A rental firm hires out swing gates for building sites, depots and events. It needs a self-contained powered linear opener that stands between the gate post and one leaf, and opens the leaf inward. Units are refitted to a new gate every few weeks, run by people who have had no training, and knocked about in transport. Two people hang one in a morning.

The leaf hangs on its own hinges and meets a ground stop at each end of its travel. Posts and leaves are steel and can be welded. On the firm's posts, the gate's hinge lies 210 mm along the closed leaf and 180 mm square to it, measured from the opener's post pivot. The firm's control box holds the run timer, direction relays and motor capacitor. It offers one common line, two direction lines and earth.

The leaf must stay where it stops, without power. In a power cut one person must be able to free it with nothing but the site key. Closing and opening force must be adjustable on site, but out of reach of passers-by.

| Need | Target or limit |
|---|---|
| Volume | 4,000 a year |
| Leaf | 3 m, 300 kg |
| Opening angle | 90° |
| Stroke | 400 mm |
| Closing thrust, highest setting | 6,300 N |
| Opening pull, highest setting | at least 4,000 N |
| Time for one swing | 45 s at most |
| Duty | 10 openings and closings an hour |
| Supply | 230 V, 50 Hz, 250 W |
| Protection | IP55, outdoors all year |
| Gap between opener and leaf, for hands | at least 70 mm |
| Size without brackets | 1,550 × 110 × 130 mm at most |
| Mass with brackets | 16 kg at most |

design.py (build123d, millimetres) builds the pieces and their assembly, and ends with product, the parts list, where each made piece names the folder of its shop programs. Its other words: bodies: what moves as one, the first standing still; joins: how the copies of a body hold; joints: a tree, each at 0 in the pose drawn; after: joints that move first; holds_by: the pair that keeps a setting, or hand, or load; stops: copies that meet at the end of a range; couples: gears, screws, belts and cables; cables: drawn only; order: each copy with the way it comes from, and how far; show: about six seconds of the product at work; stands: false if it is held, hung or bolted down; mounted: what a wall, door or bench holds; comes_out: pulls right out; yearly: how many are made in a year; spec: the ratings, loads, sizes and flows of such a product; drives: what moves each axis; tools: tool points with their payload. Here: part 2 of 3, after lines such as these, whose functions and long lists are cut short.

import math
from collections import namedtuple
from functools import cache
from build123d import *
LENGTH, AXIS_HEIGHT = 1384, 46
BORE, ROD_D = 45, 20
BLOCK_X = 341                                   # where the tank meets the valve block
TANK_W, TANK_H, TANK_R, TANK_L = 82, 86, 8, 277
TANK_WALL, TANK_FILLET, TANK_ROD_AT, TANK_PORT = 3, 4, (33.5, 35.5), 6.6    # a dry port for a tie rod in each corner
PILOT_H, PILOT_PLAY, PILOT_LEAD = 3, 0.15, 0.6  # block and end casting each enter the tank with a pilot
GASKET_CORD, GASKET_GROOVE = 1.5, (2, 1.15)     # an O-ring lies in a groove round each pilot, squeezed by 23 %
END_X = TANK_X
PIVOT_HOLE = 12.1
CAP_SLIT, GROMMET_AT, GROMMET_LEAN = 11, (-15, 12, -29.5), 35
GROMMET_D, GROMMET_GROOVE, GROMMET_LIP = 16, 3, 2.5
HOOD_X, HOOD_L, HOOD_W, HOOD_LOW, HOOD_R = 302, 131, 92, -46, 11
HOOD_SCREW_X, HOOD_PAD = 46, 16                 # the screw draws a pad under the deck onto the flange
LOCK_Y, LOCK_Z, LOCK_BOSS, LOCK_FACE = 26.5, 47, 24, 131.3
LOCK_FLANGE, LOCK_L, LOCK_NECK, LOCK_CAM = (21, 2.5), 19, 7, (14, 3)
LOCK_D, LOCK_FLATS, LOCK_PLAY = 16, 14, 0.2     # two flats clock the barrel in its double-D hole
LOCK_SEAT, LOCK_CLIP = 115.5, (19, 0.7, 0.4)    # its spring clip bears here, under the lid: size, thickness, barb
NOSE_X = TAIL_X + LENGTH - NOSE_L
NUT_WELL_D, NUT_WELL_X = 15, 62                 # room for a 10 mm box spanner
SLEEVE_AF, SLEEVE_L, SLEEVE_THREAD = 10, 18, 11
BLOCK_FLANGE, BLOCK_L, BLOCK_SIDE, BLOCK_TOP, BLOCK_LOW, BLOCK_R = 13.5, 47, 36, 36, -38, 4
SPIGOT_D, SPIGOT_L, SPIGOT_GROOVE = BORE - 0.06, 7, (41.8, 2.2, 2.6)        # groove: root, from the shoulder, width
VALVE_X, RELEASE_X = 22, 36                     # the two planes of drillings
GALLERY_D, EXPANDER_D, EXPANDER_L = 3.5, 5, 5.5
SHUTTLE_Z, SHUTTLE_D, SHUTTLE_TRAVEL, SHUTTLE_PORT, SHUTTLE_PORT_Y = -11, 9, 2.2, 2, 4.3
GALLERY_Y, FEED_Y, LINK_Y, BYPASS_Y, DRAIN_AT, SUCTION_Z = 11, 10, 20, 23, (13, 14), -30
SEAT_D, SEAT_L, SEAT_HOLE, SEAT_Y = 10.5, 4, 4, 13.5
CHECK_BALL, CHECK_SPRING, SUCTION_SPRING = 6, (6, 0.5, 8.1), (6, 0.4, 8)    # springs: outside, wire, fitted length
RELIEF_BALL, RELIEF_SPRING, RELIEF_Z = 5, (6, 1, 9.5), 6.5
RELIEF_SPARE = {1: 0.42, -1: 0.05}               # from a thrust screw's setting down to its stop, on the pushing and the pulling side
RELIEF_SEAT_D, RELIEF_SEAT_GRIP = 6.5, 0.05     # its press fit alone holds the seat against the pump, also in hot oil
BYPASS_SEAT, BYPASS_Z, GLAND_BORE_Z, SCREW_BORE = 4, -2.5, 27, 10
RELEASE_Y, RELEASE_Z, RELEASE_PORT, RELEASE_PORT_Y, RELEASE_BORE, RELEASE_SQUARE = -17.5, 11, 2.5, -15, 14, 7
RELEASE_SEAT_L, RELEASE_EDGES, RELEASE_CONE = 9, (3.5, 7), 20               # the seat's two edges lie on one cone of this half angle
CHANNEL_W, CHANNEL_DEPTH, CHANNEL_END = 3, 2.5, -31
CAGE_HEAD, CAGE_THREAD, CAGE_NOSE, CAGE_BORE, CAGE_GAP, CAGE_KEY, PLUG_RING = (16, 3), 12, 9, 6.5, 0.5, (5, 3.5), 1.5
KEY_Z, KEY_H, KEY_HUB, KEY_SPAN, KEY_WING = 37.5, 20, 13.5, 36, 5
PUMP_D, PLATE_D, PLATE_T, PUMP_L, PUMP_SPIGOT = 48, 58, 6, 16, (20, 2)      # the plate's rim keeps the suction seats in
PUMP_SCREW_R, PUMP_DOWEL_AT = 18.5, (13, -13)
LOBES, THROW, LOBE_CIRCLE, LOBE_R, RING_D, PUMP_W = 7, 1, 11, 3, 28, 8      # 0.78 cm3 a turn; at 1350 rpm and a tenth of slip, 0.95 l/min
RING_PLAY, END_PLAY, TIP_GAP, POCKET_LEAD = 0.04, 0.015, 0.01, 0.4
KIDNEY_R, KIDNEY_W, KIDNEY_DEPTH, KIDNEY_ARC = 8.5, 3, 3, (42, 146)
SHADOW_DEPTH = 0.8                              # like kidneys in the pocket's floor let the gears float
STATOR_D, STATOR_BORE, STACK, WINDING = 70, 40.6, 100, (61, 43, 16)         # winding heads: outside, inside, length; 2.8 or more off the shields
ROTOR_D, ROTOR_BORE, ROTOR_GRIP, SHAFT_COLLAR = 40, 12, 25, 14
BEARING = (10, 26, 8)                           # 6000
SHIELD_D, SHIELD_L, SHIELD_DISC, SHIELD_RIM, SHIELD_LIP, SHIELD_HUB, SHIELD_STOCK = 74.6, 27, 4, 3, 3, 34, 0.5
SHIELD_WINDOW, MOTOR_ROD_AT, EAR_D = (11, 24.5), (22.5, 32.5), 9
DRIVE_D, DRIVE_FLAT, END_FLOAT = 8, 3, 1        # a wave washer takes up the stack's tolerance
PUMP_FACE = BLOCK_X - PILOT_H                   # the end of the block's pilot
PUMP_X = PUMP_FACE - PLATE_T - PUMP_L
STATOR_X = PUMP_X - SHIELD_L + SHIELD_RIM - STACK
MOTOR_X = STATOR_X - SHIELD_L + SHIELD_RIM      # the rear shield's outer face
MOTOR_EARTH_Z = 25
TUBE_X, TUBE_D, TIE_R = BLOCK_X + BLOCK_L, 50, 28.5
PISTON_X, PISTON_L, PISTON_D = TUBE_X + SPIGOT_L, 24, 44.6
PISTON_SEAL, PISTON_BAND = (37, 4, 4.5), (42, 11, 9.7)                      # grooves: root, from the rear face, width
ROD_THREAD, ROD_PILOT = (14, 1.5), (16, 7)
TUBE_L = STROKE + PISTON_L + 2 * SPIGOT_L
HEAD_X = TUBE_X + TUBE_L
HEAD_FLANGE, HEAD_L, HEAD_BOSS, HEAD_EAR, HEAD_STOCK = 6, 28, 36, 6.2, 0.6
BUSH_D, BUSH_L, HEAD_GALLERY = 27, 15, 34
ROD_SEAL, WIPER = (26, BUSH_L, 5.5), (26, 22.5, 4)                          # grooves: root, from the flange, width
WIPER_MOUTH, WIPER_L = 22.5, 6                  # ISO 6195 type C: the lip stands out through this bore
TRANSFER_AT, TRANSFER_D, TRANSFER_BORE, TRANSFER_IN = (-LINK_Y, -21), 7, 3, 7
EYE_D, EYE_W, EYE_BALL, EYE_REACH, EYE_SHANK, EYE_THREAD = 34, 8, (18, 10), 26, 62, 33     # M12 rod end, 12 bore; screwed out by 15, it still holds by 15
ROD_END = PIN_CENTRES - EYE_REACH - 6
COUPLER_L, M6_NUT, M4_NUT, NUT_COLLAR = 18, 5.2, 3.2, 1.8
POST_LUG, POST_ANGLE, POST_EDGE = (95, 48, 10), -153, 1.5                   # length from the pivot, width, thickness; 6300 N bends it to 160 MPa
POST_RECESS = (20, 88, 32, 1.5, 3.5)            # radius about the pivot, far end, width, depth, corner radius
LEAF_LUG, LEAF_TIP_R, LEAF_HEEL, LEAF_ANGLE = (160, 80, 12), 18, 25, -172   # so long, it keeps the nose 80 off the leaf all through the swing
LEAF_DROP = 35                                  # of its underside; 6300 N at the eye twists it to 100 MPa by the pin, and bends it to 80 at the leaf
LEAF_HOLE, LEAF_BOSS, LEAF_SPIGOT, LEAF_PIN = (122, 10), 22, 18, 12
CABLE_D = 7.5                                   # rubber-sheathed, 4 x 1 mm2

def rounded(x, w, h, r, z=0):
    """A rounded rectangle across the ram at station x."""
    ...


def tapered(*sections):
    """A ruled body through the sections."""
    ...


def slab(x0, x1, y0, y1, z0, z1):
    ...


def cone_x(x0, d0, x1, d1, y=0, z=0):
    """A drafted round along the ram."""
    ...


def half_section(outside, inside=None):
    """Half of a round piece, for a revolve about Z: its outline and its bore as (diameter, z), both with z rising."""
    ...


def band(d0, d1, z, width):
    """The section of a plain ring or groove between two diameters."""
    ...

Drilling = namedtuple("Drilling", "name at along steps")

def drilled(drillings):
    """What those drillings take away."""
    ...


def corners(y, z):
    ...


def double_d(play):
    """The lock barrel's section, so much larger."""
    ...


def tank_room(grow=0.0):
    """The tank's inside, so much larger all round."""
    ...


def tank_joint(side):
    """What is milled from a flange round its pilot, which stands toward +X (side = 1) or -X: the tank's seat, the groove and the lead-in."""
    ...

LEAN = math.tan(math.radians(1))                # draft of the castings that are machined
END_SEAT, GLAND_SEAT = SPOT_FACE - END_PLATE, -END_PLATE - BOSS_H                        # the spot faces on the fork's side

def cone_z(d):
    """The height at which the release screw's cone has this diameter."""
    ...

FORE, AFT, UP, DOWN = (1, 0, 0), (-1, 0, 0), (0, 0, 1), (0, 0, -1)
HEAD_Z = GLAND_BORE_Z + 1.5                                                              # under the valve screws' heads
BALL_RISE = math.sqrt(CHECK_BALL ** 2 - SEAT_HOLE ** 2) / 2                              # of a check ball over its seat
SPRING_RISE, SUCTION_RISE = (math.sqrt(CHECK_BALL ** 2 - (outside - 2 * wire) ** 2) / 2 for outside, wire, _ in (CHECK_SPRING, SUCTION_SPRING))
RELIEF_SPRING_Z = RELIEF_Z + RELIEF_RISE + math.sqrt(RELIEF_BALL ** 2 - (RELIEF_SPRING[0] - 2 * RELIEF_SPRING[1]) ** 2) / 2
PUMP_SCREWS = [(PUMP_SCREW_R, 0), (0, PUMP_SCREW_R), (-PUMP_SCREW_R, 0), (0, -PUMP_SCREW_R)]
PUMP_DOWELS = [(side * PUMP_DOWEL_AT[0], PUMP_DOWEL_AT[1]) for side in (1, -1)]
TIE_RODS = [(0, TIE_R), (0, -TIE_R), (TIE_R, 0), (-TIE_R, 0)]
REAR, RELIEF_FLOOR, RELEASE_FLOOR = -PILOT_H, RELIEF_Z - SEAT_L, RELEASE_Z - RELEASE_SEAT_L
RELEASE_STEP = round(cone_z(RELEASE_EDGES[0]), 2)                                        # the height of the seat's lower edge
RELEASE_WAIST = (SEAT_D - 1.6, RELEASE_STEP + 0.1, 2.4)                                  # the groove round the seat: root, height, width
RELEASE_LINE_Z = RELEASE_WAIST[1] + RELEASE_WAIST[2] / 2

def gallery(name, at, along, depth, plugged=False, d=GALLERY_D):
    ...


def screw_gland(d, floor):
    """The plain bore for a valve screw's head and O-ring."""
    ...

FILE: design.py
def block_side(s):
    """The drillings of the pushing (s = 1) or the pulling side."""
    inward, seat_depth = (0, -s, 0), BLOCK_SIDE - SEAT_Y
    return [
        gallery("pump feed", (REAR, s * FEED_Y, 0), FORE, VALVE_X - REAR),
        gallery("lock valve outlet", (REAR, s * LINK_Y, SHUTTLE_Z), FORE, RELEASE_X - REAR, True),
        gallery("shuttle drain", (REAR, s * SHUTTLE_PORT_Y, SHUTTLE_Z), FORE, VALVE_X - 2 - REAR, d=SHUTTLE_PORT),
        gallery("relief drain", (REAR, s * DRAIN_AT[0], DRAIN_AT[1]), FORE, (VALVE_X if s > 0 else RELEASE_X - 1) - REAR),
        Drilling("suction valve", (REAR, s * GALLERY_Y, SUCTION_Z), FORE,
                 [("drill", GALLERY_D, VALVE_X - REAR), ("flat", 7, round(SEAT_L + BALL_RISE + SUCTION_RISE + SUCTION_SPRING[2], 2)), ("flat", SEAT_D - 0.4, SEAT_L), ("bore", SEAT_D, SEAT_L)]),
        gallery("gallery", (VALVE_X, s * GALLERY_Y, BLOCK_LOW), UP, 2 - BLOCK_LOW, True),
        Drilling("relief valve", (VALVE_X, s * GALLERY_Y, BLOCK_TOP), DOWN,
                 [("drill", GALLERY_D, BLOCK_TOP), ("flat", RELIEF_SEAT_D - 0.2, BLOCK_TOP - RELIEF_FLOOR), ("ream", RELIEF_SEAT_D, BLOCK_TOP - RELIEF_FLOOR - 0.6),
                  ("flat", 7, BLOCK_TOP - RELIEF_Z), ("tap", 8, 21, 1), *screw_gland(SCREW_BORE, HEAD_Z - RELIEF_SPARE[s])]),
        Drilling("bypass valve", (VALVE_X, s * BYPASS_Y, BLOCK_TOP), DOWN,
                 [("drill", BYPASS_SEAT, BLOCK_TOP - SHUTTLE_Z - 4), ("flat", 7, BLOCK_TOP - BYPASS_Z), ("tap", 8, 21, 1), *screw_gland(SCREW_BORE, GLAND_BORE_Z)]),
        gallery("bypass gallery", (VALVE_X, s * BLOCK_SIDE, 0), inward, BLOCK_SIDE - GALLERY_Y, True),
        Drilling("lock valve", (VALVE_X, s * BLOCK_SIDE, SHUTTLE_Z), inward,
                 [("flat", SEAT_D - 0.4, seat_depth), ("flat", 11, seat_depth - SEAT_L - 0.5), ("bore", SEAT_D, seat_depth), ("tap", 12, CAGE_THREAD + 1.5, 1)])]


BLOCK_HOLES = [
    Drilling("shuttle bore", (VALVE_X, BLOCK_SIDE, SHUTTLE_Z), (0, -1, 0), [("drill", SHUTTLE_D - 0.3, BLOCK_SIDE + SEAT_Y + 4), ("ream", SHUTTLE_D, BLOCK_SIDE + SEAT_Y + 2)]),
    *block_side(1), *block_side(-1),
    gallery("push line", (RELEASE_X, BLOCK_SIDE, SHUTTLE_Z), (0, -1, 0), BLOCK_SIDE - FEED_Y, True),
    gallery("push port", (BLOCK_L + SPIGOT_L, FEED_Y, SHUTTLE_Z), AFT, BLOCK_L + SPIGOT_L - RELEASE_X),
    gallery("pull line", (RELEASE_X, -LINK_Y, BLOCK_LOW), UP, RELEASE_FLOOR - 1.5 - BLOCK_LOW, True),
    Drilling("pull port", (BLOCK_L, *TRANSFER_AT), AFT, [("drill", GALLERY_D, BLOCK_L - RELEASE_X), ("flat", TRANSFER_D - 0.3, TRANSFER_IN + 1), ("ream", TRANSFER_D, TRANSFER_IN + 0.4)]),
    Drilling("release valve", (RELEASE_X, RELEASE_Y, BLOCK_TOP), DOWN,
             [("flat", 7, BLOCK_TOP - RELEASE_FLOOR + 3), ("flat", SEAT_D - 0.4, BLOCK_TOP - RELEASE_FLOOR), ("bore", SEAT_D, BLOCK_TOP - RELEASE_FLOOR),
              ("flat", 11, BLOCK_TOP - RELEASE_Z), ("tap", 12, 22.5, 1), *screw_gland(RELEASE_BORE, GLAND_BORE_Z)]),
    gallery("release line", (BLOCK_L + SPIGOT_L, RELEASE_PORT_Y, RELEASE_LINE_Z), AFT, BLOCK_L + SPIGOT_L - RELEASE_X - 3, d=RELEASE_PORT),
    Drilling("cover screw", (HOOD_X + HOOD_SCREW_X - BLOCK_X, 0, TANK_H / 2), DOWN, [("drill", 4.2, 13), ("tap", 5, 11, 0.8)]),
    *[Drilling("tank rod", (0, y, z), FORE, [("flat", 5, 12.5), ("tap", 6, 10.8, 1)]) for y, z in corners(*TANK_ROD_AT)],
    *[Drilling("motor rod", (REAR, y, z), FORE, [("drill", 3.3, 11), ("tap", 4, 9.5, 0.7)]) for y, z in corners(*MOTOR_ROD_AT)],
    *[Drilling("pump screw", (REAR, y, z), FORE, [("drill", 3.3, 11), ("tap", 4, 9.5, 0.7)]) for y, z in PUMP_SCREWS],
    *[Drilling("pump dowel", (REAR, y, z), FORE, [("drill", 2.8, 9), ("ream", 3.02, 8)]) for y, z in PUMP_DOWELS],
    *[Drilling("tie rod", (BLOCK_L, y, z), AFT, [("drill", 5, 15), ("tap", 6, 13, 1)]) for y, z in TIE_RODS]]
# All drains come out behind the port plate. These channels lead them to the foot of the tank, where they can't draw air.
CHANNELS = [[(s * y, z) for y, z in (DRAIN_AT, (0, 7), (0, -5), (SHUTTLE_PORT_Y, SHUTTLE_Z), (6, -PUMP_SCREW_R), (0, CHANNEL_END))] for s in (1, -1)]
SPIGOT_LEAD = 0.8


@cache
def make_valve_block():
    root, start, width = SPIGOT_GROOVE
    with BuildPart() as block:
        extrude(rounded(REAR, TANK_W, TANK_H, TANK_R), amount=BLOCK_FLANGE - REAR, dir=FORE)
        extrude(rounded(0, 2 * BLOCK_SIDE, BLOCK_TOP - BLOCK_LOW, BLOCK_R, (BLOCK_TOP + BLOCK_LOW) / 2), amount=BLOCK_L, dir=FORE)
        with BuildSketch(Plane.YZ.offset(BLOCK_L)):
            Circle(SPIGOT_D / 2)
        extrude(amount=SPIGOT_L)
        chamfer(block.edges().group_by(Axis.X)[-1], SPIGOT_LEAD)
        with BuildSketch(Plane.YZ.offset(BLOCK_L + start)):
            Circle(BORE / 2 + 1)
            Circle(root / 2, mode=Mode.SUBTRACT)
        extrude(amount=width, mode=Mode.SUBTRACT)
        add(tank_joint(-1), mode=Mode.SUBTRACT)
        with BuildSketch(Plane.YZ.offset(REAR)):
            for a, b in (run for channel in CHANNELS for run in zip(channel, channel[1:])):
                SlotCenterPoint((Vector(a) + Vector(b)) / 2, b, CHANNEL_W)
        extrude(amount=CHANNEL_DEPTH, mode=Mode.SUBTRACT)
        add(drilled(BLOCK_HOLES), mode=Mode.SUBTRACT)
    return block.part


SEAT_OUTLINE = [(SEAT_D - 0.58, 0), (SEAT_D + 0.05, 0.3), (SEAT_D + 0.05, SEAT_L - 0.3), (SEAT_D - 0.58, SEAT_L)]


def make_valve_seat():
    with BuildPart() as seat:
        revolve(half_section(SEAT_OUTLINE, [(SEAT_HOLE, 0), (SEAT_HOLE, SEAT_L)]), axis=Axis.Z)
    return seat.part


RELIEF_SEAT_OUTLINE = [(RELIEF_SEAT_D - 0.4, 0), (RELIEF_SEAT_D - 0.4, 0.6), (RELIEF_SEAT_D + RELIEF_SEAT_GRIP, 1.1), (RELIEF_SEAT_D + RELIEF_SEAT_GRIP, SEAT_L)]


def make_relief_seat():
    """Hard, since every stroke ends with the pump's whole flow going over its edge."""
    with BuildPart() as seat:
        revolve(half_section(RELIEF_SEAT_OUTLINE, [(GALLERY_D, 0), (GALLERY_D, SEAT_L)]), axis=Axis.Z)
    return seat.part


# The release seat, at its height in the block. The pulling side comes in from below, the pushing side through its waist, and the
# tank lies above. One cone shuts both edges; it is driven home once with 6 N m, which coins them to it together.
RELEASE_SEAT_OUTLINE = [(SEAT_D - 0.58, RELEASE_FLOOR), (SEAT_D + 0.05, RELEASE_FLOOR + 0.5), (SEAT_D + 0.05, RELEASE_Z)]
RELEASE_SEAT_BORE = [(RELEASE_EDGES[0], RELEASE_FLOOR), (RELEASE_EDGES[0], RELEASE_STEP), (RELEASE_EDGES[1], RELEASE_STEP), (RELEASE_EDGES[1], RELEASE_Z)]
RELEASE_WINDOWS = [Drilling("windows", (-x * SEAT_D / 2, -y * SEAT_D / 2, RELEASE_LINE_Z), (x, y, 0), [("drill", 2, SEAT_D + 0.5)]) for x, y in ((1, 0), (0, 1))]


def make_release_seat():
    with BuildPart() as seat:
        revolve(half_section(RELEASE_SEAT_OUTLINE, RELEASE_SEAT_BORE), axis=Axis.Z)
        revolve(band(SEAT_D + 1, *RELEASE_WAIST), axis=Axis.Z, mode=Mode.SUBTRACT)
        add(drilled(RELEASE_WINDOWS), mode=Mode.SUBTRACT)
    return seat.part


# The lock valve's cage, from under its head: it guides ball and spring, and its nose keeps the seat in.
CAGE_SEAT = SEAT_Y + SEAT_L - BLOCK_SIDE - PLUG_RING
CAGE_TIP, CAGE_START, CAGE_FLOOR = CAGE_SEAT + CAGE_GAP, -PLUG_RING - CAGE_THREAD, round(CAGE_SEAT + BALL_RISE + SPRING_RISE + CHECK_SPRING[2], 2)
CAGE_OUTLINE = [(CAGE_NOSE - 0.6, CAGE_TIP), (CAGE_NOSE, CAGE_TIP + 0.3), (CAGE_NOSE, CAGE_START), (10.6, CAGE_START), (12, CAGE_START + 0.7), (12, 0),
                (CAGE_HEAD[0], 0), (CAGE_HEAD[0], CAGE_HEAD[1] - 0.4), (CAGE_HEAD[0] - 0.8, CAGE_HEAD[1])]
CAGE_RELIEF = (10.6, -2, 2)
CAGE_HOLES = [Drilling("ball and spring", (0, 0, CAGE_TIP), UP, [("flat", CAGE_BORE, CAGE_FLOOR - CAGE_TIP)]),
              Drilling("key socket", (0, 0, CAGE_HEAD[1]), DOWN, [("drill", CAGE_KEY[0], CAGE_KEY[1] + 1)]),
              Drilling("windows", (-CAGE_NOSE / 2, 0, CAGE_TIP + 3), FORE, [("drill", GALLERY_D, CAGE_NOSE + 0.5)])]


def make_valve_cage():
    with BuildPart() as cage:
        revolve(half_section(CAGE_OUTLINE), axis=Axis.Z)
        revolve(band(13, *CAGE_RELIEF), axis=Axis.Z, mode=Mode.SUBTRACT)
        add(drilled(CAGE_HOLES), mode=Mode.SUBTRACT)
        with BuildSketch(Plane.XY.offset(CAGE_HEAD[1])):
            RegularPolygon(CAGE_KEY[0] / 2 + 0.03, 6, major_radius=False)
        extrude(amount=-CAGE_KEY[1], mode=Mode.SUBTRACT)
    return cage.part


# At the end of its travel the shuttle's blade stands on the seat and leaves the seat's hole and the gallery open; its pin has
# lifted the ball by 1.8, the groove on that side lies over its drain, and the other drain is still covered by 1.1.
SHUTTLE_BODY, SHUTTLE_PIN = 9, (2.5, 16.3)      # half its length; its pins' diameter and reach
SHUTTLE_BLADE, SHUTTLE_STOP = (6.5, 2.6), SEAT_Y - SHUTTLE_TRAVEL
SHUTTLE_FIT, SHUTTLE_LEAD = SHUTTLE_D - 0.01, 0.4       # ground to a spool's fit: its lands alone seal the pump's side from the tank
SHUTTLE_END = [(SHUTTLE_FIT, SHUTTLE_BODY - SHUTTLE_LEAD), (SHUTTLE_FIT - 2 * SHUTTLE_LEAD, SHUTTLE_BODY), (SHUTTLE_BLADE[0], SHUTTLE_BODY), (SHUTTLE_BLADE[0], SHUTTLE_STOP), (SHUTTLE_PIN[0], SHUTTLE_STOP), SHUTTLE_PIN]
SHUTTLE_GROOVES = [(4, 1.2, 1.5), (4, -2.7, 1.5)]
SHUTTLE_HOLES = [Drilling("drain", (2.85, 0, s * SHUTTLE_BODY), (0, 0, -s), [("drill", 1.5, 6.8)]) for s in (1, -1)]


def make_shuttle():
    with BuildPart() as shuttle:
        revolve(half_section([*[(d, -z) for d, z in SHUTTLE_END[::-1]], *SHUTTLE_END]), axis=Axis.Z)
        for groove in SHUTTLE_GROOVES:
            revolve(band(SHUTTLE_D + 1, *groove), axis=Axis.Z, mode=Mode.SUBTRACT)
        with Locations(*[(x, 0, z) for x, z in corners((SHUTTLE_BLADE[1] + SHUTTLE_D) / 2, SHUTTLE_BODY + SHUTTLE_D / 2)]):       # the blades' flats
            Box(SHUTTLE_D, SHUTTLE_D, SHUTTLE_D, mode=Mode.SUBTRACT)
        add(drilled(SHUTTLE_HOLES), mode=Mode.SUBTRACT)
    return shuttle.part


# The valve screws are built at their heights in the block: tip, thread, and a head with an O-ring in the plain bore.
SCREW_TOP, RING_Z, RING_GROOVE, SLOT = BLOCK_TOP + 2, GLAND_BORE_Z + 4, 2, (1.5, 2)
RELIEF_TIP = round(RELIEF_SPRING_Z + RELIEF_SPRING[2], 2)


def screw_head(bore, thread, top):
    return [(thread, HEAD_Z), (bore - 0.7, HEAD_Z), (bore - 0.1, HEAD_Z + 0.3), (bore - 0.1, top - 0.4), (bore - 0.9, top)]


def screw_grooves(bore, thread):
    return [(bore - 2.4, RING_Z - RING_GROOVE / 2, RING_GROOVE), (thread - 1.4, HEAD_Z - 2, 2)]


RELIEF_OUTLINE = [(6.6, RELIEF_TIP), (8, RELIEF_TIP + 0.7), *screw_head(SCREW_BORE, 8, SCREW_TOP)]
BYPASS_OUTLINE = [*[(d, BYPASS_Z + (d - BYPASS_SEAT) / 2 / math.tan(math.radians(30))) for d in (2.4, 5.4)], (5.4, 17.5), (6.6, 17.5), (8, 18.2), *screw_head(SCREW_BORE, 8, SCREW_TOP)]
RELEASE_TOP = KEY_Z + 4.5
RELEASE_OUTLINE = [*[(d, cone_z(d)) for d in (RELEASE_EDGES[0] - 0.7, RELEASE_EDGES[1] + 0.8)], (RELEASE_EDGES[1] + 0.8, RELEASE_Z + 4), (10.6, RELEASE_Z + 4), (12, RELEASE_Z + 4.7),
                   *screw_head(RELEASE_BORE, 12, KEY_Z), (9.6, KEY_Z), (9.6, RELEASE_TOP - 0.4), (8.8, RELEASE_TOP)]


def slotted_screw(outline):
    with BuildPart() as screw:
        revolve(half_section(outline), axis=Axis.Z)
        for groove in screw_grooves(SCREW_BORE, 8):
            revolve(band(SCREW_BORE + 1, *groove), axis=Axis.Z, mode=Mode.SUBTRACT)
        with Locations((0, 0, SCREW_TOP)):
            Box(SCREW_BORE + 2, SLOT[0], 2 * SLOT[1], mode=Mode.SUBTRACT)
    return screw.part


def make_relief_screw():
    return slotted_screw(RELIEF_OUTLINE)


def make_bypass_screw():
    return slotted_screw(BYPASS_OUTLINE)


def make_release_screw():
    """Shut with 1.5 N m, its cone presses with 900 N, over five times what 4.2 MPa lifts; backed off by one or two turns, both sides of the piston are open to the tank."""
    with BuildPart() as screw:
        revolve(half_section(RELEASE_OUTLINE), axis=Axis.Z)
        for groove in screw_grooves(RELEASE_BORE, 12):
            revolve(band(RELEASE_BORE + 1, *groove), axis=Axis.Z, mode=Mode.SUBTRACT)
        with BuildSketch(Plane.XY.offset(KEY_Z)):
            Circle(RELEASE_BORE)
            Rectangle(RELEASE_SQUARE, RELEASE_SQUARE, mode=Mode.SUBTRACT)
        extrude(amount=10, mode=Mode.SUBTRACT)
    return screw.part


def key_socket(out=0.0):
    with BuildPart() as socket:
        with BuildSketch(Plane.XY.offset(-out)):
            Rectangle(*[RELEASE_SQUARE + 0.35 + 2 * out * math.tan(math.radians(0.7))] * 2)
        extrude(amount=KEY_H - 2.5 + out, taper=0.7)
    return socket.part


@cache
def make_release_key():
    wing = [(3, KEY_H - 10), (KEY_SPAN / 2, KEY_H - 6.5), (KEY_SPAN / 2, KEY_H - 0.5), (3, KEY_H - 0.5)]
    with BuildPart() as key:
        Cylinder(KEY_HUB / 2, KEY_H, align=(Align.CENTER, Align.CENTER, Align.MIN))
        for s in (1, -1):
            with BuildSketch(Plane.XZ) as outline:
                Polygon(*[(s * x, z) for x, z in wing[::s]], align=None)
                fillet(outline.vertices(), 1.5)
            extrude(amount=KEY_WING / 2, both=True, taper=2)
            for face in (1, -1):                                                         # a pocket in each side of each wing
                with BuildSketch(Plane.XZ.offset(face * 0.9)):
                    Polygon(*[(s * x, z) for x, z in ((8.5, KEY_H - 7), (KEY_SPAN / 2 - 2, KEY_H - 5.2), (KEY_SPAN / 2 - 2, KEY_H - 2.4), (8.5, KEY_H - 2.4))[::s]], align=None)
                extrude(amount=face * KEY_WING, mode=Mode.SUBTRACT)
        add(key_socket(), mode=Mode.SUBTRACT)
    return key.part


def make_spring(outside, wire, length):
    with BuildPart() as spring:
        revolve(band(outside, outside - 2 * wire, 0, length), axis=Axis.Z)
    return spring.part


def make_check_spring():
    return make_spring(*CHECK_SPRING)


def make_suction_spring():
    return make_spring(*SUCTION_SPRING)


def make_relief_spring():
    return make_spring(*RELIEF_SPRING)


# ======================================================================== pump and motor
# These pieces have their Z along the ram and their X upward: a place (y, z) in the ram is (z, -y) in the piece.
def pump_holes(z, along, screw, dowel):
    return [*[Drilling("screw", (up, -y, z), along, screw) for y, up in PUMP_SCREWS], *[Drilling("dowel", (up, -y, z), along, dowel) for y, up in PUMP_DOWELS]]


PLATE_OUTLINE = [(PLATE_D - 0.8, 0), (PLATE_D, 0.4), (PLATE_D, PLATE_T - 0.4), (PLATE_D - 0.8, PLATE_T)]
PLATE_HOLES = [*pump_holes(0, UP, [("drill", 4.5, PLATE_T + 1)], [("drill", 2.8, PLATE_T + 2), ("ream", 3.02, PLATE_T + 1)]),
               *[Drilling("port", (0, s * (FEED_Y - 0.5), 0), UP, [("drill", GALLERY_D, PLATE_T + 1)]) for s in (1, -1)]]
KIDNEYS = [(THROW / 2, KIDNEY_ARC[0]), (THROW / 2, -KIDNEY_ARC[1])]                      # centre's height, first angle


def kidneys():
    with BuildSketch() as ports:
        for x, start in KIDNEYS:
            with BuildLine(mode=Mode.PRIVATE) as line:
                CenterArc((x, 0), KIDNEY_R, start, KIDNEY_ARC[1] - KIDNEY_ARC[0])
            SlotArc(line.wire(), KIDNEY_W)
    return ports.sketch


def make_port_plate():
    with BuildPart() as plate:
        revolve(half_section(PLATE_OUTLINE), axis=Axis.Z)
        extrude(kidneys(), amount=KIDNEY_DEPTH, dir=UP, mode=Mode.SUBTRACT)
        add(drilled(PLATE_HOLES), mode=Mode.SUBTRACT)
    return plate.part


PUMP_OUTLINE = [(PUMP_SPIGOT[0] - 0.83, -PUMP_SPIGOT[1]), (PUMP_SPIGOT[0] - 0.03, 0.4 - PUMP_SPIGOT[1]), (PUMP_SPIGOT[0] - 0.03, 0),
                (PUMP_D - 0.8, 0), (PUMP_D, 0.4), (PUMP_D, PUMP_L - 0.4), (PUMP_D - 0.8, PUMP_L)]
PUMP_SHAFT_HOLE, PUMP_COUNTERBORE = DRIVE_D, 4.5                                         # the hole bears the rotor's side load
PUMP_HOLES = pump_holes(PUMP_L, DOWN, [("drill", 4.5, PUMP_L + 1)], [("drill", 2.8, 8), ("ream", 3, 7)])
PUMP_COUNTERBORES = [Drilling("screw head", (up, -y, 0), UP, [("flat", 8, PUMP_COUNTERBORE)]) for y, up in PUMP_SCREWS]


def make_pump_body():
    with BuildPart() as body:
        revolve(half_section(PUMP_OUTLINE, [(PUMP_SHAFT_HOLE, -PUMP_SPIGOT[1]), (PUMP_SHAFT_HOLE, PUMP_L)]), axis=Axis.Z)
        with BuildSketch(Plane.XY.offset(PUMP_L)):                                       # the ring's pocket lies off centre
            with Locations((THROW, 0)):
                Circle(RING_D / 2)
        extrude(amount=-PUMP_W, mode=Mode.SUBTRACT)
        chamfer(body.faces().sort_by(Axis.Z)[-1].inner_wires()[0].edges(), POCKET_LEAD)
        extrude(Plane.XY.offset(PUMP_L - PUMP_W) * kidneys(), amount=SHADOW_DEPTH, dir=DOWN, mode=Mode.SUBTRACT)
        add(drilled(PUMP_HOLES + PUMP_COUNTERBORES), mode=Mode.SUBTRACT)
    return body.part


def rotor_outline():
    """Six lobes: the path of the ring's lobes as the rotor sees it, less their radius."""
    points = []
    for k in range(24 * (LOBES - 1)):
        t = 2 * math.pi * k / (24 * (LOBES - 1))
        path = LOBE_CIRCLE * Vector(math.cos(t), math.sin(t)) + THROW * Vector(math.cos(LOBES * t), math.sin(LOBES * t))
        normal = (LOBE_CIRCLE * Vector(math.cos(t), math.sin(t)) + LOBES * THROW * Vector(math.cos(LOBES * t), math.sin(LOBES * t))).normalized()
        points.append(path - normal * (LOBE_R + TIP_GAP))
    with BuildSketch() as outline:
        with BuildLine():
            for k in range(0, len(points), 2):
                ThreePointArc(points[k], points[k + 1], points[(k + 2) % len(points)])
        make_face()
    return outline.sketch


def rotor_hole():
    with BuildSketch() as hole:
        Circle(DRIVE_D / 2 + 0.02)
        with Locations((DRIVE_FLAT + 0.06, 0)):
            Rectangle(DRIVE_D, DRIVE_D, align=(Align.MIN, Align.CENTER), mode=Mode.SUBTRACT)
    return hole.sketch


def ring_hole():
    with BuildSketch() as hole:
        Circle(LOBE_CIRCLE - LOBE_R + 2 * THROW + 0.2)
        with PolarLocations(LOBE_CIRCLE, LOBES):
            Circle(LOBE_R, mode=Mode.SUBTRACT)
        fillet(hole.vertices(), 1)
    return hole.sketch


def make_pump_rotor():
    with BuildPart() as rotor:
        extrude(rotor_outline(), amount=PUMP_W - END_PLAY, dir=UP)
        extrude(rotor_hole(), amount=PUMP_W, dir=UP, mode=Mode.SUBTRACT)
    return rotor.part


def make_pump_ring():
    with BuildPart() as ring:
        Cylinder((RING_D - RING_PLAY) / 2, PUMP_W - END_PLAY, align=(Align.CENTER, Align.CENTER, Align.MIN))
        extrude(ring_hole(), amount=PUMP_W, dir=UP, mode=Mode.SUBTRACT)
    return ring.part


# The shaft, from the rear shield's outer face. The journals are k5. The rotor slides on, and is pressed only over its last stretch,
# with 18 kN, up to the collar. The cone at the pump's end leads shaft and flat into the pump's rotor as the shaft is turned.
JOURNAL, ROTOR_SLIP, ROTOR_SEAT, DRIVE_FIT = BEARING[0] + 0.004, ROTOR_BORE - 0.02, ROTOR_BORE + 0.025, DRIVE_D - 0.05
SHAFT_REAR, SHAFT_FRONT, COLLAR_Z = SHIELD_LIP + END_FLOAT + BEARING[2], PUMP_X - MOTOR_X - SHIELD_LIP - BEARING[2], STATOR_X + STACK - MOTOR_X
SHAFT_END, FLAT_L = PUMP_FACE - PLATE_T - MOTOR_X - 0.4, PUMP_W
SHAFT_TAIL = [(JOURNAL - 1, SHAFT_REAR - BEARING[2]), (JOURNAL, SHAFT_REAR - BEARING[2] + 0.5), (JOURNAL, SHAFT_REAR), (ROTOR_SLIP - 0.4, SHAFT_REAR), (ROTOR_SLIP, SHAFT_REAR + 0.8),
              (ROTOR_SLIP, COLLAR_Z - ROTOR_GRIP - 1), (ROTOR_SEAT, COLLAR_Z - ROTOR_GRIP), (ROTOR_SEAT, COLLAR_Z), (SHAFT_COLLAR, COLLAR_Z)]
SHAFT_NOSE = [(SHAFT_COLLAR, SHAFT_FRONT - 0.8), (SHAFT_COLLAR - 1.6, SHAFT_FRONT), (JOURNAL, SHAFT_FRONT), (JOURNAL, SHAFT_FRONT + BEARING[2] - 0.5), (JOURNAL - 1, SHAFT_FRONT + BEARING[2]),
              (DRIVE_FIT, SHAFT_FRONT + BEARING[2]), (DRIVE_FIT, SHAFT_END - 1.4), (2 * DRIVE_FLAT - 1, SHAFT_END)]
SHAFT_OUTLINE = SHAFT_TAIL + SHAFT_NOSE


def make_motor_shaft():
    with BuildPart() as shaft:
        revolve(half_section(SHAFT_OUTLINE), axis=Axis.Z)
        with Locations((DRIVE_FLAT, 0, SHAFT_END - FLAT_L)):                             # the flat that drives the pump
            Box(DRIVE_D, DRIVE_D, 2 * FLAT_L, align=(Align.MIN, Align.CENTER, Align.MIN), mode=Mode.SUBTRACT)
    return shaft.part


HUB_L = SHIELD_LIP + BEARING[2] + 1.5
MOTOR_RODS = [(z, -y) for y, z in corners(*MOTOR_ROD_AT)]
BEARING_SEAT = BEARING[1] + 0.01                # H7: the outer rings can slide
SHIELD_BORE = [(PUMP_SPIGOT[0], 0), (PUMP_SPIGOT[0], SHIELD_LIP), (BEARING_SEAT, SHIELD_LIP), (BEARING_SEAT, HUB_L - 0.5), (BEARING_SEAT + 1, HUB_L)]
SHIELD_REGISTER = [(STATOR_D + 0.04, SHIELD_L - SHIELD_RIM), (STATOR_D + 0.04, SHIELD_L - 0.4), (STATOR_D + 0.84, SHIELD_L)]
SHIELD_HOLES = [*[Drilling("motor rod", (x, y, 0), UP, [("drill", 4.5, SHIELD_DISC + 1)]) for x, y in MOTOR_RODS],
                Drilling("earth screw", (MOTOR_EARTH_Z, 0, 0), UP, [("drill", 3.3, SHIELD_DISC + 3), ("tap", 4, SHIELD_DISC + 2, 0.7)])]


@cache
def shield_casting(stock=0.0):
    """A motor shield before it is machined, with stock on its outer face and in its bores."""
    seat, lip = BEARING[1] - 1.6, PUMP_SPIGOT[0] - 1.6
    with BuildPart() as shield:
        revolve(half_section([(SHIELD_D, -stock), (SHIELD_D - 1, SHIELD_L), (STATOR_D - 2.4, SHIELD_L), (STATOR_D - 3.8, SHIELD_DISC + 1), (STATOR_D - 5.8, SHIELD_DISC),
                              (SHIELD_HUB + 2.6, SHIELD_DISC), (SHIELD_HUB + 0.6, SHIELD_DISC + 1), (SHIELD_HUB, HUB_L)],
                             [(lip, -stock), (lip + 0.3, SHIELD_LIP + 0.5), (seat, SHIELD_LIP + 0.5), (seat + 0.7, HUB_L)]), axis=Axis.Z)
        with BuildSketch(Plane.XY.offset(-stock)):                                       # four ears for the motor's rods
            for x, y in MOTOR_RODS:
                with Locations(Location((x * 0.93, y * 0.93), math.degrees(math.atan2(y, x)))):
                    SlotCenterToCenter(0.14 * math.hypot(x, y), EAR_D + stock / 14)
        extrude(amount=SHIELD_DISC + stock, taper=2)
        with PolarLocations(SHIELD_WINDOW[1], 4, start_angle=45):                        # oil and the leads pass these windows
            with Locations((0, 0, -1)):
                Cone(SHIELD_WINDOW[0] / 2, SHIELD_WINDOW[0] / 2 + 0.4, SHIELD_DISC + 3, align=(Align.CENTER, Align.CENTER, Align.MIN), mode=Mode.SUBTRACT)
    return shield.part


@cache
def make_motor_shield():
    with BuildPart() as shield:
        add(shield_casting())
        revolve(half_section(SHIELD_BORE), axis=Axis.Z, mode=Mode.SUBTRACT)
        revolve(half_section(SHIELD_REGISTER), axis=Axis.Z, mode=Mode.SUBTRACT)
        add(drilled(SHIELD_HOLES), mode=Mode.SUBTRACT)
    return shield.part


# ======================================================================== cylinder
TUBE_LEAD = (0.5, 1.5)                          # lead-in for the seals: radial, along


def make_cylinder_tube():
    mouth = BORE + 2 * TUBE_LEAD[0]
    with BuildPart() as tube:
        revolve(half_section([(TUBE_D, 0), (TUBE_D, TUBE_L)], [(mouth, 0), (BORE, TUBE_LEAD[1]), (BORE, TUBE_L - TUBE_LEAD[1]), (mouth, TUBE_L)]), axis=Axis.Z)
    return tube.part


TRANSFER_L = TUBE_L + 2 * TRANSFER_IN
TRANSFER_END = [(TRANSFER_D - 0.86, 0), (TRANSFER_D - 0.06, 0.4), (TRANSFER_D - 0.06, TRANSFER_IN + 1), (TRANSFER_D, TRANSFER_IN + 1)]
TRANSFER_GROOVE = (5.4, 2, 1.4)


def make_transfer_tube():
    root, start, width = TRANSFER_GROOVE
    with BuildPart() as tube:
        revolve(half_section([*TRANSFER_END, *[(d, TRANSFER_L - z) for d, z in TRANSFER_END[::-1]]], [(TRANSFER_BORE, 0), (TRANSFER_BORE, TRANSFER_L)]), axis=Axis.Z)
        for z in (start, TRANSFER_L - start - width):
            revolve(band(TRANSFER_D + 1, root, z, width), axis=Axis.Z, mode=Mode.SUBTRACT)
    return tube.part


PISTON_OUTLINE = [(PISTON_D - 1.2, 0), (PISTON_D, 0.6), (PISTON_D, PISTON_L - 0.6), (PISTON_D - 1.2, PISTON_L)]
PISTON_DISH = (38, 1)                           # oil gets behind the piston when it is home
PISTON_BORE = [(PISTON_DISH[0], 0), PISTON_DISH, (ROD_THREAD[0], PISTON_DISH[1]), (ROD_THREAD[0], PISTON_L - ROD_PILOT[1] - 1), (ROD_PILOT[0], PISTON_L - ROD_PILOT[1] - 1),
               (ROD_PILOT[0], PISTON_L - 1), (ROD_PILOT[0] + 0.8, PISTON_L)]
PISTON_HOLES = [Drilling("spanner", (s * 13, 0, PISTON_DISH[1]), UP, [("drill", 4, 5)]) for s in (1, -1)]


def make_piston():
    with BuildPart() as piston:
        revolve(half_section(PISTON_OUTLINE, PISTON_BORE), axis=Axis.Z)
        for groove in (PISTON_SEAL, PISTON_BAND):
            revolve(band(BORE, *groove), axis=Axis.Z, mode=Mode.SUBTRACT)
        add(drilled(PISTON_HOLES), mode=Mode.SUBTRACT)
    return piston.part


# the rod, from the piston's rear face
ROD_FIT, ROD_L, PILOT_Z = ROD_D - 0.05, ROD_END - PISTON_X, PISTON_L - ROD_PILOT[1]      # f7 once it is chromed
ROD_OUTLINE = [(ROD_THREAD[0] - 2, 1.5), (ROD_THREAD[0], 2.5), (ROD_THREAD[0], PILOT_Z), (ROD_PILOT[0] - 0.85, PILOT_Z), (ROD_PILOT[0] - 0.05, PILOT_Z + 0.4), (ROD_PILOT[0] - 0.05, PISTON_L),
               (ROD_FIT - 1.2, PISTON_L), (ROD_FIT, PISTON_L + 1.6), (ROD_FIT, ROD_L - 0.5), (ROD_FIT - 1, ROD_L)]
ROD_GROOVES = [(ROD_THREAD[0] - 2.2, PILOT_Z - 3, 3), (ROD_PILOT[0] - 2.4, PILOT_Z + 2, 2)]
ROD_HOLE = [Drilling("eye", (0, 0, ROD_L), DOWN, [("drill", 10.2, EYE_THREAD + 4), ("tap", 12, EYE_THREAD, 1.75)])]


def make_piston_rod():
    with BuildPart() as rod:
        revolve(half_section(ROD_OUTLINE), axis=Axis.Z)
        for groove in ROD_GROOVES:
            revolve(band(ROD_D, *groove), axis=Axis.Z, mode=Mode.SUBTRACT)
        add(drilled(ROD_HOLE), mode=Mode.SUBTRACT)
    return rod.part


BUSH_OUTLINE = [(BUSH_D - 0.54, 0), (BUSH_D + 0.06, 0.3), (BUSH_D + 0.06, BUSH_L - 0.6), (BUSH_D - 0.24, BUSH_L)]      # knurled
BUSH_BORE = [(ROD_D + 0.84, 0), (ROD_D + 0.04, 0.4), (ROD_D + 0.04, BUSH_L - 0.4), (ROD_D + 0.84, BUSH_L)]             # pressing in closes it by 0.02


def make_rod_bush():
    with BuildPart() as bush:
        revolve(half_section(BUSH_OUTLINE, BUSH_BORE), axis=Axis.Z)
    return bush.part


# the head, from the tube's end; Z along the ram, X upward
HEAD_PORT = (TRANSFER_AT[1], -TRANSFER_AT[0])
HEAD_SPIGOT = [(SPIGOT_D - 2 * SPIGOT_LEAD, -SPIGOT_L), (SPIGOT_D, SPIGOT_LEAD - SPIGOT_L), (SPIGOT_D, 0)]
HEAD_GROOVE = (SPIGOT_GROOVE[0], -SPIGOT_GROOVE[1] - SPIGOT_GROOVE[2], SPIGOT_GROOVE[2])
HEAD_BORE = [(HEAD_GALLERY, -SPIGOT_L), (HEAD_GALLERY, 0), (BUSH_D + 0.8, 0), (BUSH_D, 0.4), (BUSH_D, BUSH_L), (ROD_SEAL[0], BUSH_L),
             (ROD_SEAL[0], BUSH_L + ROD_SEAL[2]), (ROD_D + 0.5, BUSH_L + ROD_SEAL[2]), (ROD_D + 0.5, HEAD_L)]
WIPER_LIP = (WIPER_MOUTH, HEAD_L - 1.6, 2)      # opened out from inside, like a groove
PORT_BOSS_L, SLANT = 14, (16.3, 10.5)           # the slanting oil way starts at this radius, and meets the port at this depth
PORT_R = math.hypot(*HEAD_PORT)
HEAD_HOLES = [*[Drilling("tie rod", (z, -y, 0), UP, [("drill", 6.4, HEAD_FLANGE + 1)]) for y, z in TIE_RODS],
              Drilling("pull port", (*HEAD_PORT, 0), UP, [("drill", TRANSFER_BORE, SLANT[1]), ("flat", TRANSFER_D - 0.3, TRANSFER_IN + 1), ("ream", TRANSFER_D, TRANSFER_IN + 0.4)])]
SLANT_WAY = (Vector(*HEAD_PORT, SLANT[1]) - Vector(*HEAD_PORT) * (SLANT[0] / PORT_R))
HEAD_OIL_WAY = Drilling("oil way", tuple(Vector(*HEAD_PORT) * (SLANT[0] / PORT_R) - SLANT_WAY.normalized() * 3), tuple(SLANT_WAY.normalized()), [("drill", TRANSFER_BORE, SLANT_WAY.length + 3)])


def head_flange(z):
    with BuildSketch(Plane.XY.offset(z)) as flange:
        Polygon(*[(TIE_R * math.cos(k * math.pi / 2), TIE_R * math.sin(k * math.pi / 2)) for k in range(4)], align=None)
        offset(amount=HEAD_EAR + 0.5 - LEAN * z)
    return flange.sketch

@cache
def head_casting(stock=0.0):
    """The head before it is machined, with stock on its spigot's side and in its bore."""
    with BuildPart() as head:
        add(tapered(head_flange(-stock), head_flange(HEAD_FLANGE)))
        revolve(half_section([(HEAD_BOSS + 3, HEAD_FLANGE - 1), (HEAD_BOSS + 3, HEAD_FLANGE), (HEAD_BOSS, HEAD_FLANGE + 1.5), (HEAD_BOSS - 1.2, HEAD_L - 1.5), (HEAD_BOSS - 4, HEAD_L)]), axis=Axis.Z)
        with Locations((*HEAD_PORT, -stock)):
            Cone(5.9 + LEAN * stock, 5.9 - LEAN * PORT_BOSS_L, PORT_BOSS_L + stock, align=(Align.CENTER, Align.CENTER, Align.MIN))
        for k in range(4):                                                               # ribs between the nuts; one carries the oil way
            turn, w = (math.degrees(math.atan2(*HEAD_PORT[::-1])), 6.6) if k == 1 else (45 + 90 * k, 4)
            for z, reach in ((HEAD_FLANGE - 1, 25.8), (PORT_BOSS_L - 0.5, 25), (HEAD_L - 4, 17)):
                with BuildSketch(Plane.XY.offset(z)):
                    Rectangle(reach, w - 4 * LEAN * (z - HEAD_FLANGE), rotation=turn, align=(Align.MIN, Align.CENTER))
            loft(ruled=True)
        revolve(half_section([(SPIGOT_D + 2 * stock, -SPIGOT_L - stock), (SPIGOT_D + 2 * stock + 0.3, -stock)] if stock else HEAD_SPIGOT), axis=Axis.Z)
        revolve(half_section([(HEAD_GALLERY - 0.8, -SPIGOT_L - 1), (HEAD_GALLERY - 1.4, -0.5), (BUSH_D - 0.8, -0.5), (ROD_SEAL[0] - 0.9, BUSH_L + ROD_SEAL[2] - 0.5),
                              (ROD_D - 0.3, BUSH_L + ROD_SEAL[2] - 0.5), (ROD_D - 0.9, HEAD_L + 1)]), axis=Axis.Z, mode=Mode.SUBTRACT)
        with Locations((*HEAD_PORT, -1)):                                                # a cored lead for the pull port
            Cone(TRANSFER_D / 2 - 0.4, TRANSFER_D / 2 - 0.9, TRANSFER_IN + 1.5, align=(Align.CENTER, Align.CENTER, Align.MIN), mode=Mode.SUBTRACT)
    return head.part


@cache
def make_front_head():
    with BuildPart() as head:
        add(head_casting())
        revolve(half_section(HEAD_BORE), axis=Axis.Z, mode=Mode.SUBTRACT)
        revolve(band(BORE + 1, *HEAD_GROOVE), axis=Axis.Z, mode=Mode.SUBTRACT)
        for groove in (WIPER, WIPER_LIP):
            revolve(band(ROD_D, *groove), axis=Axis.Z, mode=Mode.SUBTRACT)
        add(drilled([*HEAD_HOLES, HEAD_OIL_WAY]), mode=Mode.SUBTRACT)
    return head.part


# Tie rods are of wire of the pitch diameter, with a thread rolled up on each end: (thread, pitch, wire, length, thread at z = 0, thread at the far end).
TANK_ROD_X, MOTOR_ROD_X, TIE_ROD_X = END_X + END_SEAT - M6_NUT - NUT_COLLAR - 1.5, MOTOR_X - M4_NUT - NUT_COLLAR - 1.5, TUBE_X - 11
COVER_ROD_X = HEAD_X + HEAD_FLANGE + COUPLER_L / 2
TANK_ROD = (6, 1, 5.4, round(BLOCK_X + 9 - TANK_ROD_X), 14, 9)
MOTOR_ROD = (4, 0.7, 3.6, round(PUMP_FACE + 8 - MOTOR_ROD_X), 10, 8)
TIE_ROD = (6, 1, 5.4, HEAD_X + HEAD_FLANGE + 8 - TIE_ROD_X, 11, 14)
COVER_ROD = (6, 1, 5.4, round(NOSE_X + NUT_WELL_X + SLEEVE_THREAD - 2 - COVER_ROD_X), 16, 16)


def threaded_rod(thread, pitch, wire, length, first, last):
    def end(run):
        return [(thread - pitch, 0), (thread, pitch / 2), (thread, run), (wire, run)]
    with BuildPart() as rod:
        revolve(half_section([*end(first), *[(d, length - z) for d, z in end(last)[::-1]]]), axis=Axis.Z)
    return rod.part


def make_tank_rod():
    return threaded_rod(*TANK_ROD)


def make_motor_rod():
    return threaded_rod(*MOTOR_ROD)


def make_tie_rod():
    return threaded_rod(*TIE_ROD)


def make_cover_rod():
    return threaded_rod(*COVER_ROD)


# ======================================================================== weld-on lugs
def post_outline():
    length, width, _ = POST_LUG
    with BuildSketch() as outline:
        Circle(width / 2)
        Rectangle(length, width, align=(Align.MIN, Align.CENTER))
    return outline.sketch


def post_recess():
    boss, end, width, _, r = POST_RECESS
    with BuildSketch() as recess:
        Rectangle(end, width, align=(Align.MIN, Align.CENTER))
        Circle(boss, mode=Mode.SUBTRACT)
        fillet(recess.vertices(), r)
    return recess.sketch


def make_post_lug():
    t = POST_LUG[2]
    with BuildPart() as lug:
        extrude(post_outline(), amount=t, dir=UP)
        fillet(lug.edges().group_by(Axis.Z)[-1].sort_by(Axis.X)[:-1], POST_EDGE)         # all but the end that is welded
        extrude(Plane.XY.offset(t) * post_recess(), amount=POST_RECESS[3], dir=DOWN, mode=Mode.SUBTRACT)
        Hole(PIVOT_HOLE / 2)
    return lug.part


LEAF_KNEE = (LEAF_LUG[0] - LEAF_HEEL, LEAF_LUG[1] / 2)
LEAF_FLARE = math.atan2(*LEAF_KNEE[::-1]) - math.asin(LEAF_TIP_R / math.hypot(*LEAF_KNEE))
LEAF_SIDE = [(LEAF_LUG[0], LEAF_LUG[1] / 2), LEAF_KNEE, (-LEAF_TIP_R * math.sin(LEAF_FLARE), LEAF_TIP_R * math.cos(LEAF_FLARE))]
LEAF_CORNERS = [*[(x, -y) for x, y in LEAF_SIDE[::-1]], *LEAF_SIDE]


def make_leaf_lug():
    with BuildPart() as lug:
        with BuildSketch():
            with BuildLine():
                Polyline(*LEAF_CORNERS)
                ThreePointArc(LEAF_CORNERS[-1], (-LEAF_TIP_R, 0), LEAF_CORNERS[0])
            make_face()
            Circle(LEAF_SPIGOT / 2, mode=Mode.SUBTRACT)
            with Locations((LEAF_HOLE[0], 0)):
                Circle(LEAF_HOLE[1] / 2, mode=Mode.SUBTRACT)
        extrude(amount=LEAF_LUG[2])
    return lug.part


# The pin, from the eye's centre. Its spigot is pressed through the lug and welded on both faces, so that the eye's moment is
# borne as a couple, with 70 MPa in the welds. A round relief eases the notch at its shoulder, which every stroke bends both ways;
# the pin is of quenched and tempered bar, and its welds lie far enough from the shoulder to leave it so.
LUG_TOP, BALL_FACE = LEAF_LUG[2] - LEAF_DROP, EYE_BALL[1] / 2
LEAF_PIN_OUTLINE = [(LEAF_SPIGOT - 6, -LEAF_DROP), (LEAF_SPIGOT + 0.04, 3 - LEAF_DROP), (LEAF_SPIGOT + 0.04, LUG_TOP), (LEAF_BOSS, LUG_TOP), (LEAF_BOSS, -BALL_FACE - 5),
                    (LEAF_PIN + 3, -BALL_FACE), (LEAF_PIN - 0.05, -BALL_FACE), (LEAF_PIN - 0.05, BALL_FACE + 3.5), (LEAF_PIN - 2.05, BALL_FACE + 4.5)]
PIN_RELIEF = (LEAF_PIN - 0.5, 1)                # root diameter, radius
CIRCLIP_GROOVE = (11.5, BALL_FACE + 0.05, 1.1)  # DIN 471, 12 mm


def make_leaf_pin():
    with BuildPart() as pin:
        revolve(half_section(LEAF_PIN_OUTLINE), axis=Axis.Z)
        root, r = PIN_RELIEF
        revolve(band(LEAF_PIN - 0.1, root + 2 * r, -BALL_FACE, r), axis=Axis.Z)
        with Locations((0, 0, r - BALL_FACE)):
            Torus(root / 2 + r, r, mode=Mode.SUBTRACT)
        revolve(band(LEAF_PIN + 1, *CIRCLIP_GROOVE), axis=Axis.Z, mode=Mode.SUBTRACT)
    return pin.part


# ======================================================================== bought parts, modelled simply
def ring(inside, outside, width):
    with BuildPart() as part:
        revolve(band(inside, outside, 0, width), axis=Axis.Z)
    return part.part


def o_ring(bore, cord):
    with BuildPart() as part:
        Torus((bore + cord) / 2, cord / 2)
    return part.part


def tank_gasket():
    """An O-ring, as it lies in the groove round a pilot."""
    path = tank_room(GASKET_GROOVE[0] / 2 - PILOT_PLAY).wire()
    with BuildPart() as part:
        with BuildSketch(Plane(path @ 0, z_dir=path % 0)):
            Circle(GASKET_CORD / 2)
        sweep(path=path)
    return part.part


def ball(d):
    with BuildPart() as part:
        Sphere(d / 2)
    return part.part


def pin(d, length, lead=0.3):
    with BuildPart() as part:
        revolve(half_section([(d - 2 * lead, 0), (d, lead), (d, length - lead), (d - 2 * lead, length)]), axis=Axis.Z)
    return part.part


def hexagon(af, height, z=0):
    with BuildPart() as part:
        with BuildSketch(Plane.XY.offset(z)):
            RegularPolygon(af / 2, 6, major_radius=False)
        extrude(amount=height)
        revolve(half_section([(af, z), (1.2 * af, z + 0.08 * af), (1.2 * af, z + height - 0.08 * af), (af, z + height)]), axis=Axis.Z, mode=Mode.INTERSECT)
    return part.part


def nut(d, af, height, collar=0):
    with BuildPart() as part:
        add(hexagon(af, height))
        if collar:
            revolve(half_section([(0.94 * af, height), (0.8 * af, height + collar)]), axis=Axis.Z)
        Hole(d / 2)
    return part.part


def screw(d, length, head, height, socket=0):
    """A round head with a hexagon socket, or a pan head with a cross recess."""
    with BuildPart() as part:
        crown = (head - 0.7, height) if socket else (0.6 * head, height)
        revolve(half_section([(0.78 * d, -length), (d, 0.11 * d - length), (d, 0), (head, 0), (head, height * (0.88 if socket else 0.45)), crown]), axis=Axis.Z)
        with BuildSketch(Plane.XY.offset(height)):
            if socket:
                RegularPolygon(socket / 2, 6, major_radius=False)
            else:
                Rectangle(0.5 * head, 0.2 * d)
                Rectangle(0.2 * d, 0.5 * head)
        extrude(amount=-0.55 * height, mode=Mode.SUBTRACT)
    return part.part


def breather():
    """Bored through; a sintered filter in the bore keeps dirt and splashes back."""
    with BuildPart() as part:
        add(screw(5, 8, 9.5, 3.7))
        Hole(0.75)
    return part.part


def cable_gland():
    with BuildPart() as part:
        add(hexagon(19, 3.5))
        revolve(half_section([(16, -8), (16, 0), (15.2, 0), (15.2, 5.5), (21.2, 5.5), (21.2, 19), (20.1, 20.1), (15.2, 25)]), axis=Axis.Z)
        Hole(CABLE_D / 2 + 0.1)
    return part.part


def grommet():
    half, waist = GROMMET_GROOVE / 2, CAP_SLIT + 0.6
    side = [(waist, half), (GROMMET_D - 1, half), (GROMMET_D, half + 0.5), (GROMMET_D, half + GROMMET_LIP - 1), (GROMMET_D - 2, half + GROMMET_LIP)]
    with BuildPart() as part:
        revolve(half_section([*[(d, -z) for d, z in side[::-1]], *side]), axis=Axis.Z)
        Hole(CABLE_D / 2 + 0.25)
    return part.part


def bearing_ring(outer):
    bore, outside, width = BEARING
    with BuildPart() as part:
        revolve(band(15.4, outside, 0, width) if outer else band(bore, 15.1, 0, width), axis=Axis.Z)
        if outer:                                                                        # the cage lies below the ring's faces
            for z in (0, width - 0.4):
                revolve(band(15, outside - 4, z, 0.4), axis=Axis.Z, mode=Mode.SUBTRACT)
    return part.part


def stator():
    outside, inside, length = WINDING
    with BuildPart() as part:
        revolve(band(STATOR_BORE, STATOR_D, 0, STACK), axis=Axis.Z)
        for z in (-length, STACK):
            revolve(band(inside, outside, z, length), axis=Axis.Z)
        fillet([e for e in part.edges().filter_by(GeomType.CIRCLE) if abs(e.center().Z - STACK / 2) > STACK / 2 + 1], 4)
    return part.part


def cage_rotor():
    with BuildPart() as part:
        revolve(band(ROTOR_BORE, ROTOR_D, 0, STACK), axis=Axis.Z)
        for z in (-5, STACK):                                                            # the cage's end rings
            revolve(band(24, ROTOR_D - 2, z, 5), axis=Axis.Z)
    return part.part


SOCKET_BACK, SOCKET_FLOOR, SOCKET_MOUTH, PLUG_BACK = -1, 5, 13, 28       # along the socket, from the face that seals


def motor_socket():
    """Four solid pins, moulded oil-tight into a wall: the cable is soldered to their dry ends, and the plug's key runs down one side."""
    with BuildPart() as part:
        add(hexagon(19, 3.5))
        revolve(half_section([(16, -8), (16, 0), (14, 0), (14, SOCKET_MOUTH)]), axis=Axis.Z)
        revolve(half_section([(11, -8), (11, SOCKET_BACK)]), axis=Axis.Z, mode=Mode.SUBTRACT)
        revolve(half_section([(10, SOCKET_FLOOR), (10, SOCKET_MOUTH - 0.5), (11, SOCKET_MOUTH)]), axis=Axis.Z, mode=Mode.SUBTRACT)
        add(slab(4, 6, -1, 1, SOCKET_FLOOR, SOCKET_MOUTH), mode=Mode.SUBTRACT)
    return part.part


def motor_plug():
    with BuildPart() as part:
        revolve(half_section([(9, SOCKET_FLOOR), (10.04, SOCKET_FLOOR + 0.5), (10.04, SOCKET_MOUTH), (14, SOCKET_MOUTH), (14, PLUG_BACK)]), axis=Axis.Z)
        add(slab(4, 5.9, -0.9, 0.9, SOCKET_FLOOR + 1, SOCKET_MOUTH))
    return part.part


def ring_terminal():
    with BuildPart() as part:
        with BuildSketch():
            Circle(4)
            Rectangle(14, 4, align=(Align.MIN, Align.CENTER))
            Circle(2.15, mode=Mode.SUBTRACT)
        extrude(amount=0.8)
        add(cone_x(7, 3.6, 14, 3.4, 0, 1.9))
    return part.part


def lip_seal(root, width, wiper=False):
    """A U-ring whose lips face -Z, or a wiper whose lip faces +Z; both are drawn into rod and groove."""
    rod = ROD_D - 0.6
    with BuildPart() as part:
        if wiper:
            revolve(half_section([(root + 0.3, 0.1), (root + 0.3, width - 0.1), (WIPER_MOUTH - 0.2, width - 0.1), (WIPER_MOUTH - 1.2, WIPER_L)],
                                 [(ROD_D + 1.6, 0.1), (ROD_D + 0.6, width), (rod, WIPER_L)]), axis=Axis.Z)
        else:
            revolve(half_section([(root + 0.6, 0.4), (root, width)], [(rod, 0.4), (ROD_D, width)]), axis=Axis.Z)
            revolve(band(ROD_D + 2.2, root - 2.2, 0.4, 2.2), axis=Axis.Z, mode=Mode.SUBTRACT)
    return part.part


def piston_seal():
    root, _, width = PISTON_SEAL
    with BuildPart() as part:
        revolve(half_section([(BORE - 1.5, 0.25), (BORE + 0.8, 1.5), (BORE + 0.8, width - 1.5), (BORE - 1.5, width - 0.25)], [(root - 0.3, 0.25), (root - 0.3, width - 0.25)]), axis=Axis.Z)
    return part.part


def split_ring(inside, outside, width, gap):
    with BuildPart() as part:
        revolve(band(inside, outside, 0, width), axis=Axis.Z)
        Box(outside, gap, 3 * width, align=(Align.MIN, Align.CENTER, Align.CENTER), mode=Mode.SUBTRACT)
    return part.part


def eye_housing():
    with BuildPart() as part:
        Sphere(EYE_D / 2)
        Box(2 * EYE_D, 2 * EYE_D, EYE_W, mode=Mode.INTERSECT)
        with Locations(Plane((-EYE_SHANK, 0, 0), z_dir=FORE)):
            Cylinder(6, EYE_SHANK - EYE_D / 2 + 3, align=(Align.CENTER, Align.CENTER, Align.MIN))
        Sphere(EYE_BALL[0] / 2 + 0.03, mode=Mode.SUBTRACT)
    return part.part


def eye_ball():
    with BuildPart() as part:
        Sphere(EYE_BALL[0] / 2)
        Box(EYE_D, EYE_D, EYE_BALL[1], mode=Mode.INTERSECT)
        Hole(LEAF_PIN / 2)
        chamfer([e for e in part.edges().filter_by(GeomType.CIRCLE) if abs(e.radius - LEAF_PIN / 2) < 0.01], 0.5)
    return part.part


CLIP_Z = LOCK_SEAT - LOCK_FACE - LOCK_CLIP[1]   # along the lock, from its flange


def lock_barrel():
    d, h = LOCK_FLANGE
    with BuildPart() as part:
        revolve(half_section([(d, 0), (d, 1), (d - 3, h)]), axis=Axis.Z)
        extrude(Rot(0, 0, 90) * double_d(0), amount=LOCK_L, dir=DOWN)
        revolve(half_section([(12.1, -LOCK_L), (12.1, h - 1.5), (14.1, h - 1.5), (14.1, h)]), axis=Axis.Z, mode=Mode.SUBTRACT)
        for side in (1, -1):                                                             # slots for the clip
            add(slab(-d, d, *sorted((side * LOCK_FLATS / 2, side * d)), CLIP_Z, CLIP_Z + LOCK_CLIP[1] + 0.3), mode=Mode.SUBTRACT)
    return part.part


def lock_clip():
    """A bowed horseshoe, drawn flat as it sits; its barbs close under the barrel."""
    size, thickness, barb = LOCK_CLIP
    with BuildPart() as part:
        with BuildSketch():
            RectangleRounded(size, size, 4)
            with BuildSketch(mode=Mode.SUBTRACT):
                Circle(LOCK_D / 2 + 0.05)
                Rectangle(LOCK_FLATS + 0.1, LOCK_FLATS + 0.1, mode=Mode.INTERSECT)
            Rectangle(size, LOCK_FLATS - 2 * barb, align=(Align.MAX, Align.CENTER), mode=Mode.SUBTRACT)
        extrude(amount=thickness)
    return part.part


def lock_plug():
    """It stands open, with the flat of its D-shaped cam under the lid's tab; a quarter turn of the key brings the cam up behind the tab."""
    h, (cam, thick), neck = LOCK_FLANGE[1], LOCK_CAM, -LOCK_L - LOCK_NECK
    with BuildPart() as part:
        revolve(half_section([(cam, neck - thick), (cam, neck), (7, neck), (7, -LOCK_L - 1.05), (cam, -LOCK_L - 1.05), (cam, -LOCK_L - 0.05), (12, -LOCK_L - 0.05), (12, h - 1.45), (14, h - 1.45), (14, h)]), axis=Axis.Z)
        add(slab(3.5, cam, -cam, cam, neck - thick, neck), mode=Mode.SUBTRACT)
        add(slab(-4, 4, -0.9, 0.9, -12, h), mode=Mode.SUBTRACT)
    return part.part


# ======================================================================== assembly
RAM = Pos(0, 0, AXIS_HEIGHT) * Rot(0, 0, -90)
LEFT, RIGHT, SIDES = (0, 1, 0), (0, -1, 0), (1, -1)


def at(x, y=0, z=0, along=FORE):
    """A round piece's place in the ram, with its Z along that direction."""
    return RAM * Plane((x, y, z), x_dir=FORE if along[2] else UP, z_dir=along).location


def spot(x, y=0, z=0):
    return [y, -x, z + AXIS_HEIGHT]


def way(x, y=0, z=0):
    return [y, -x, z]


VALVES, RELEASE = BLOCK_X + VALVE_X, BLOCK_X + RELEASE_X
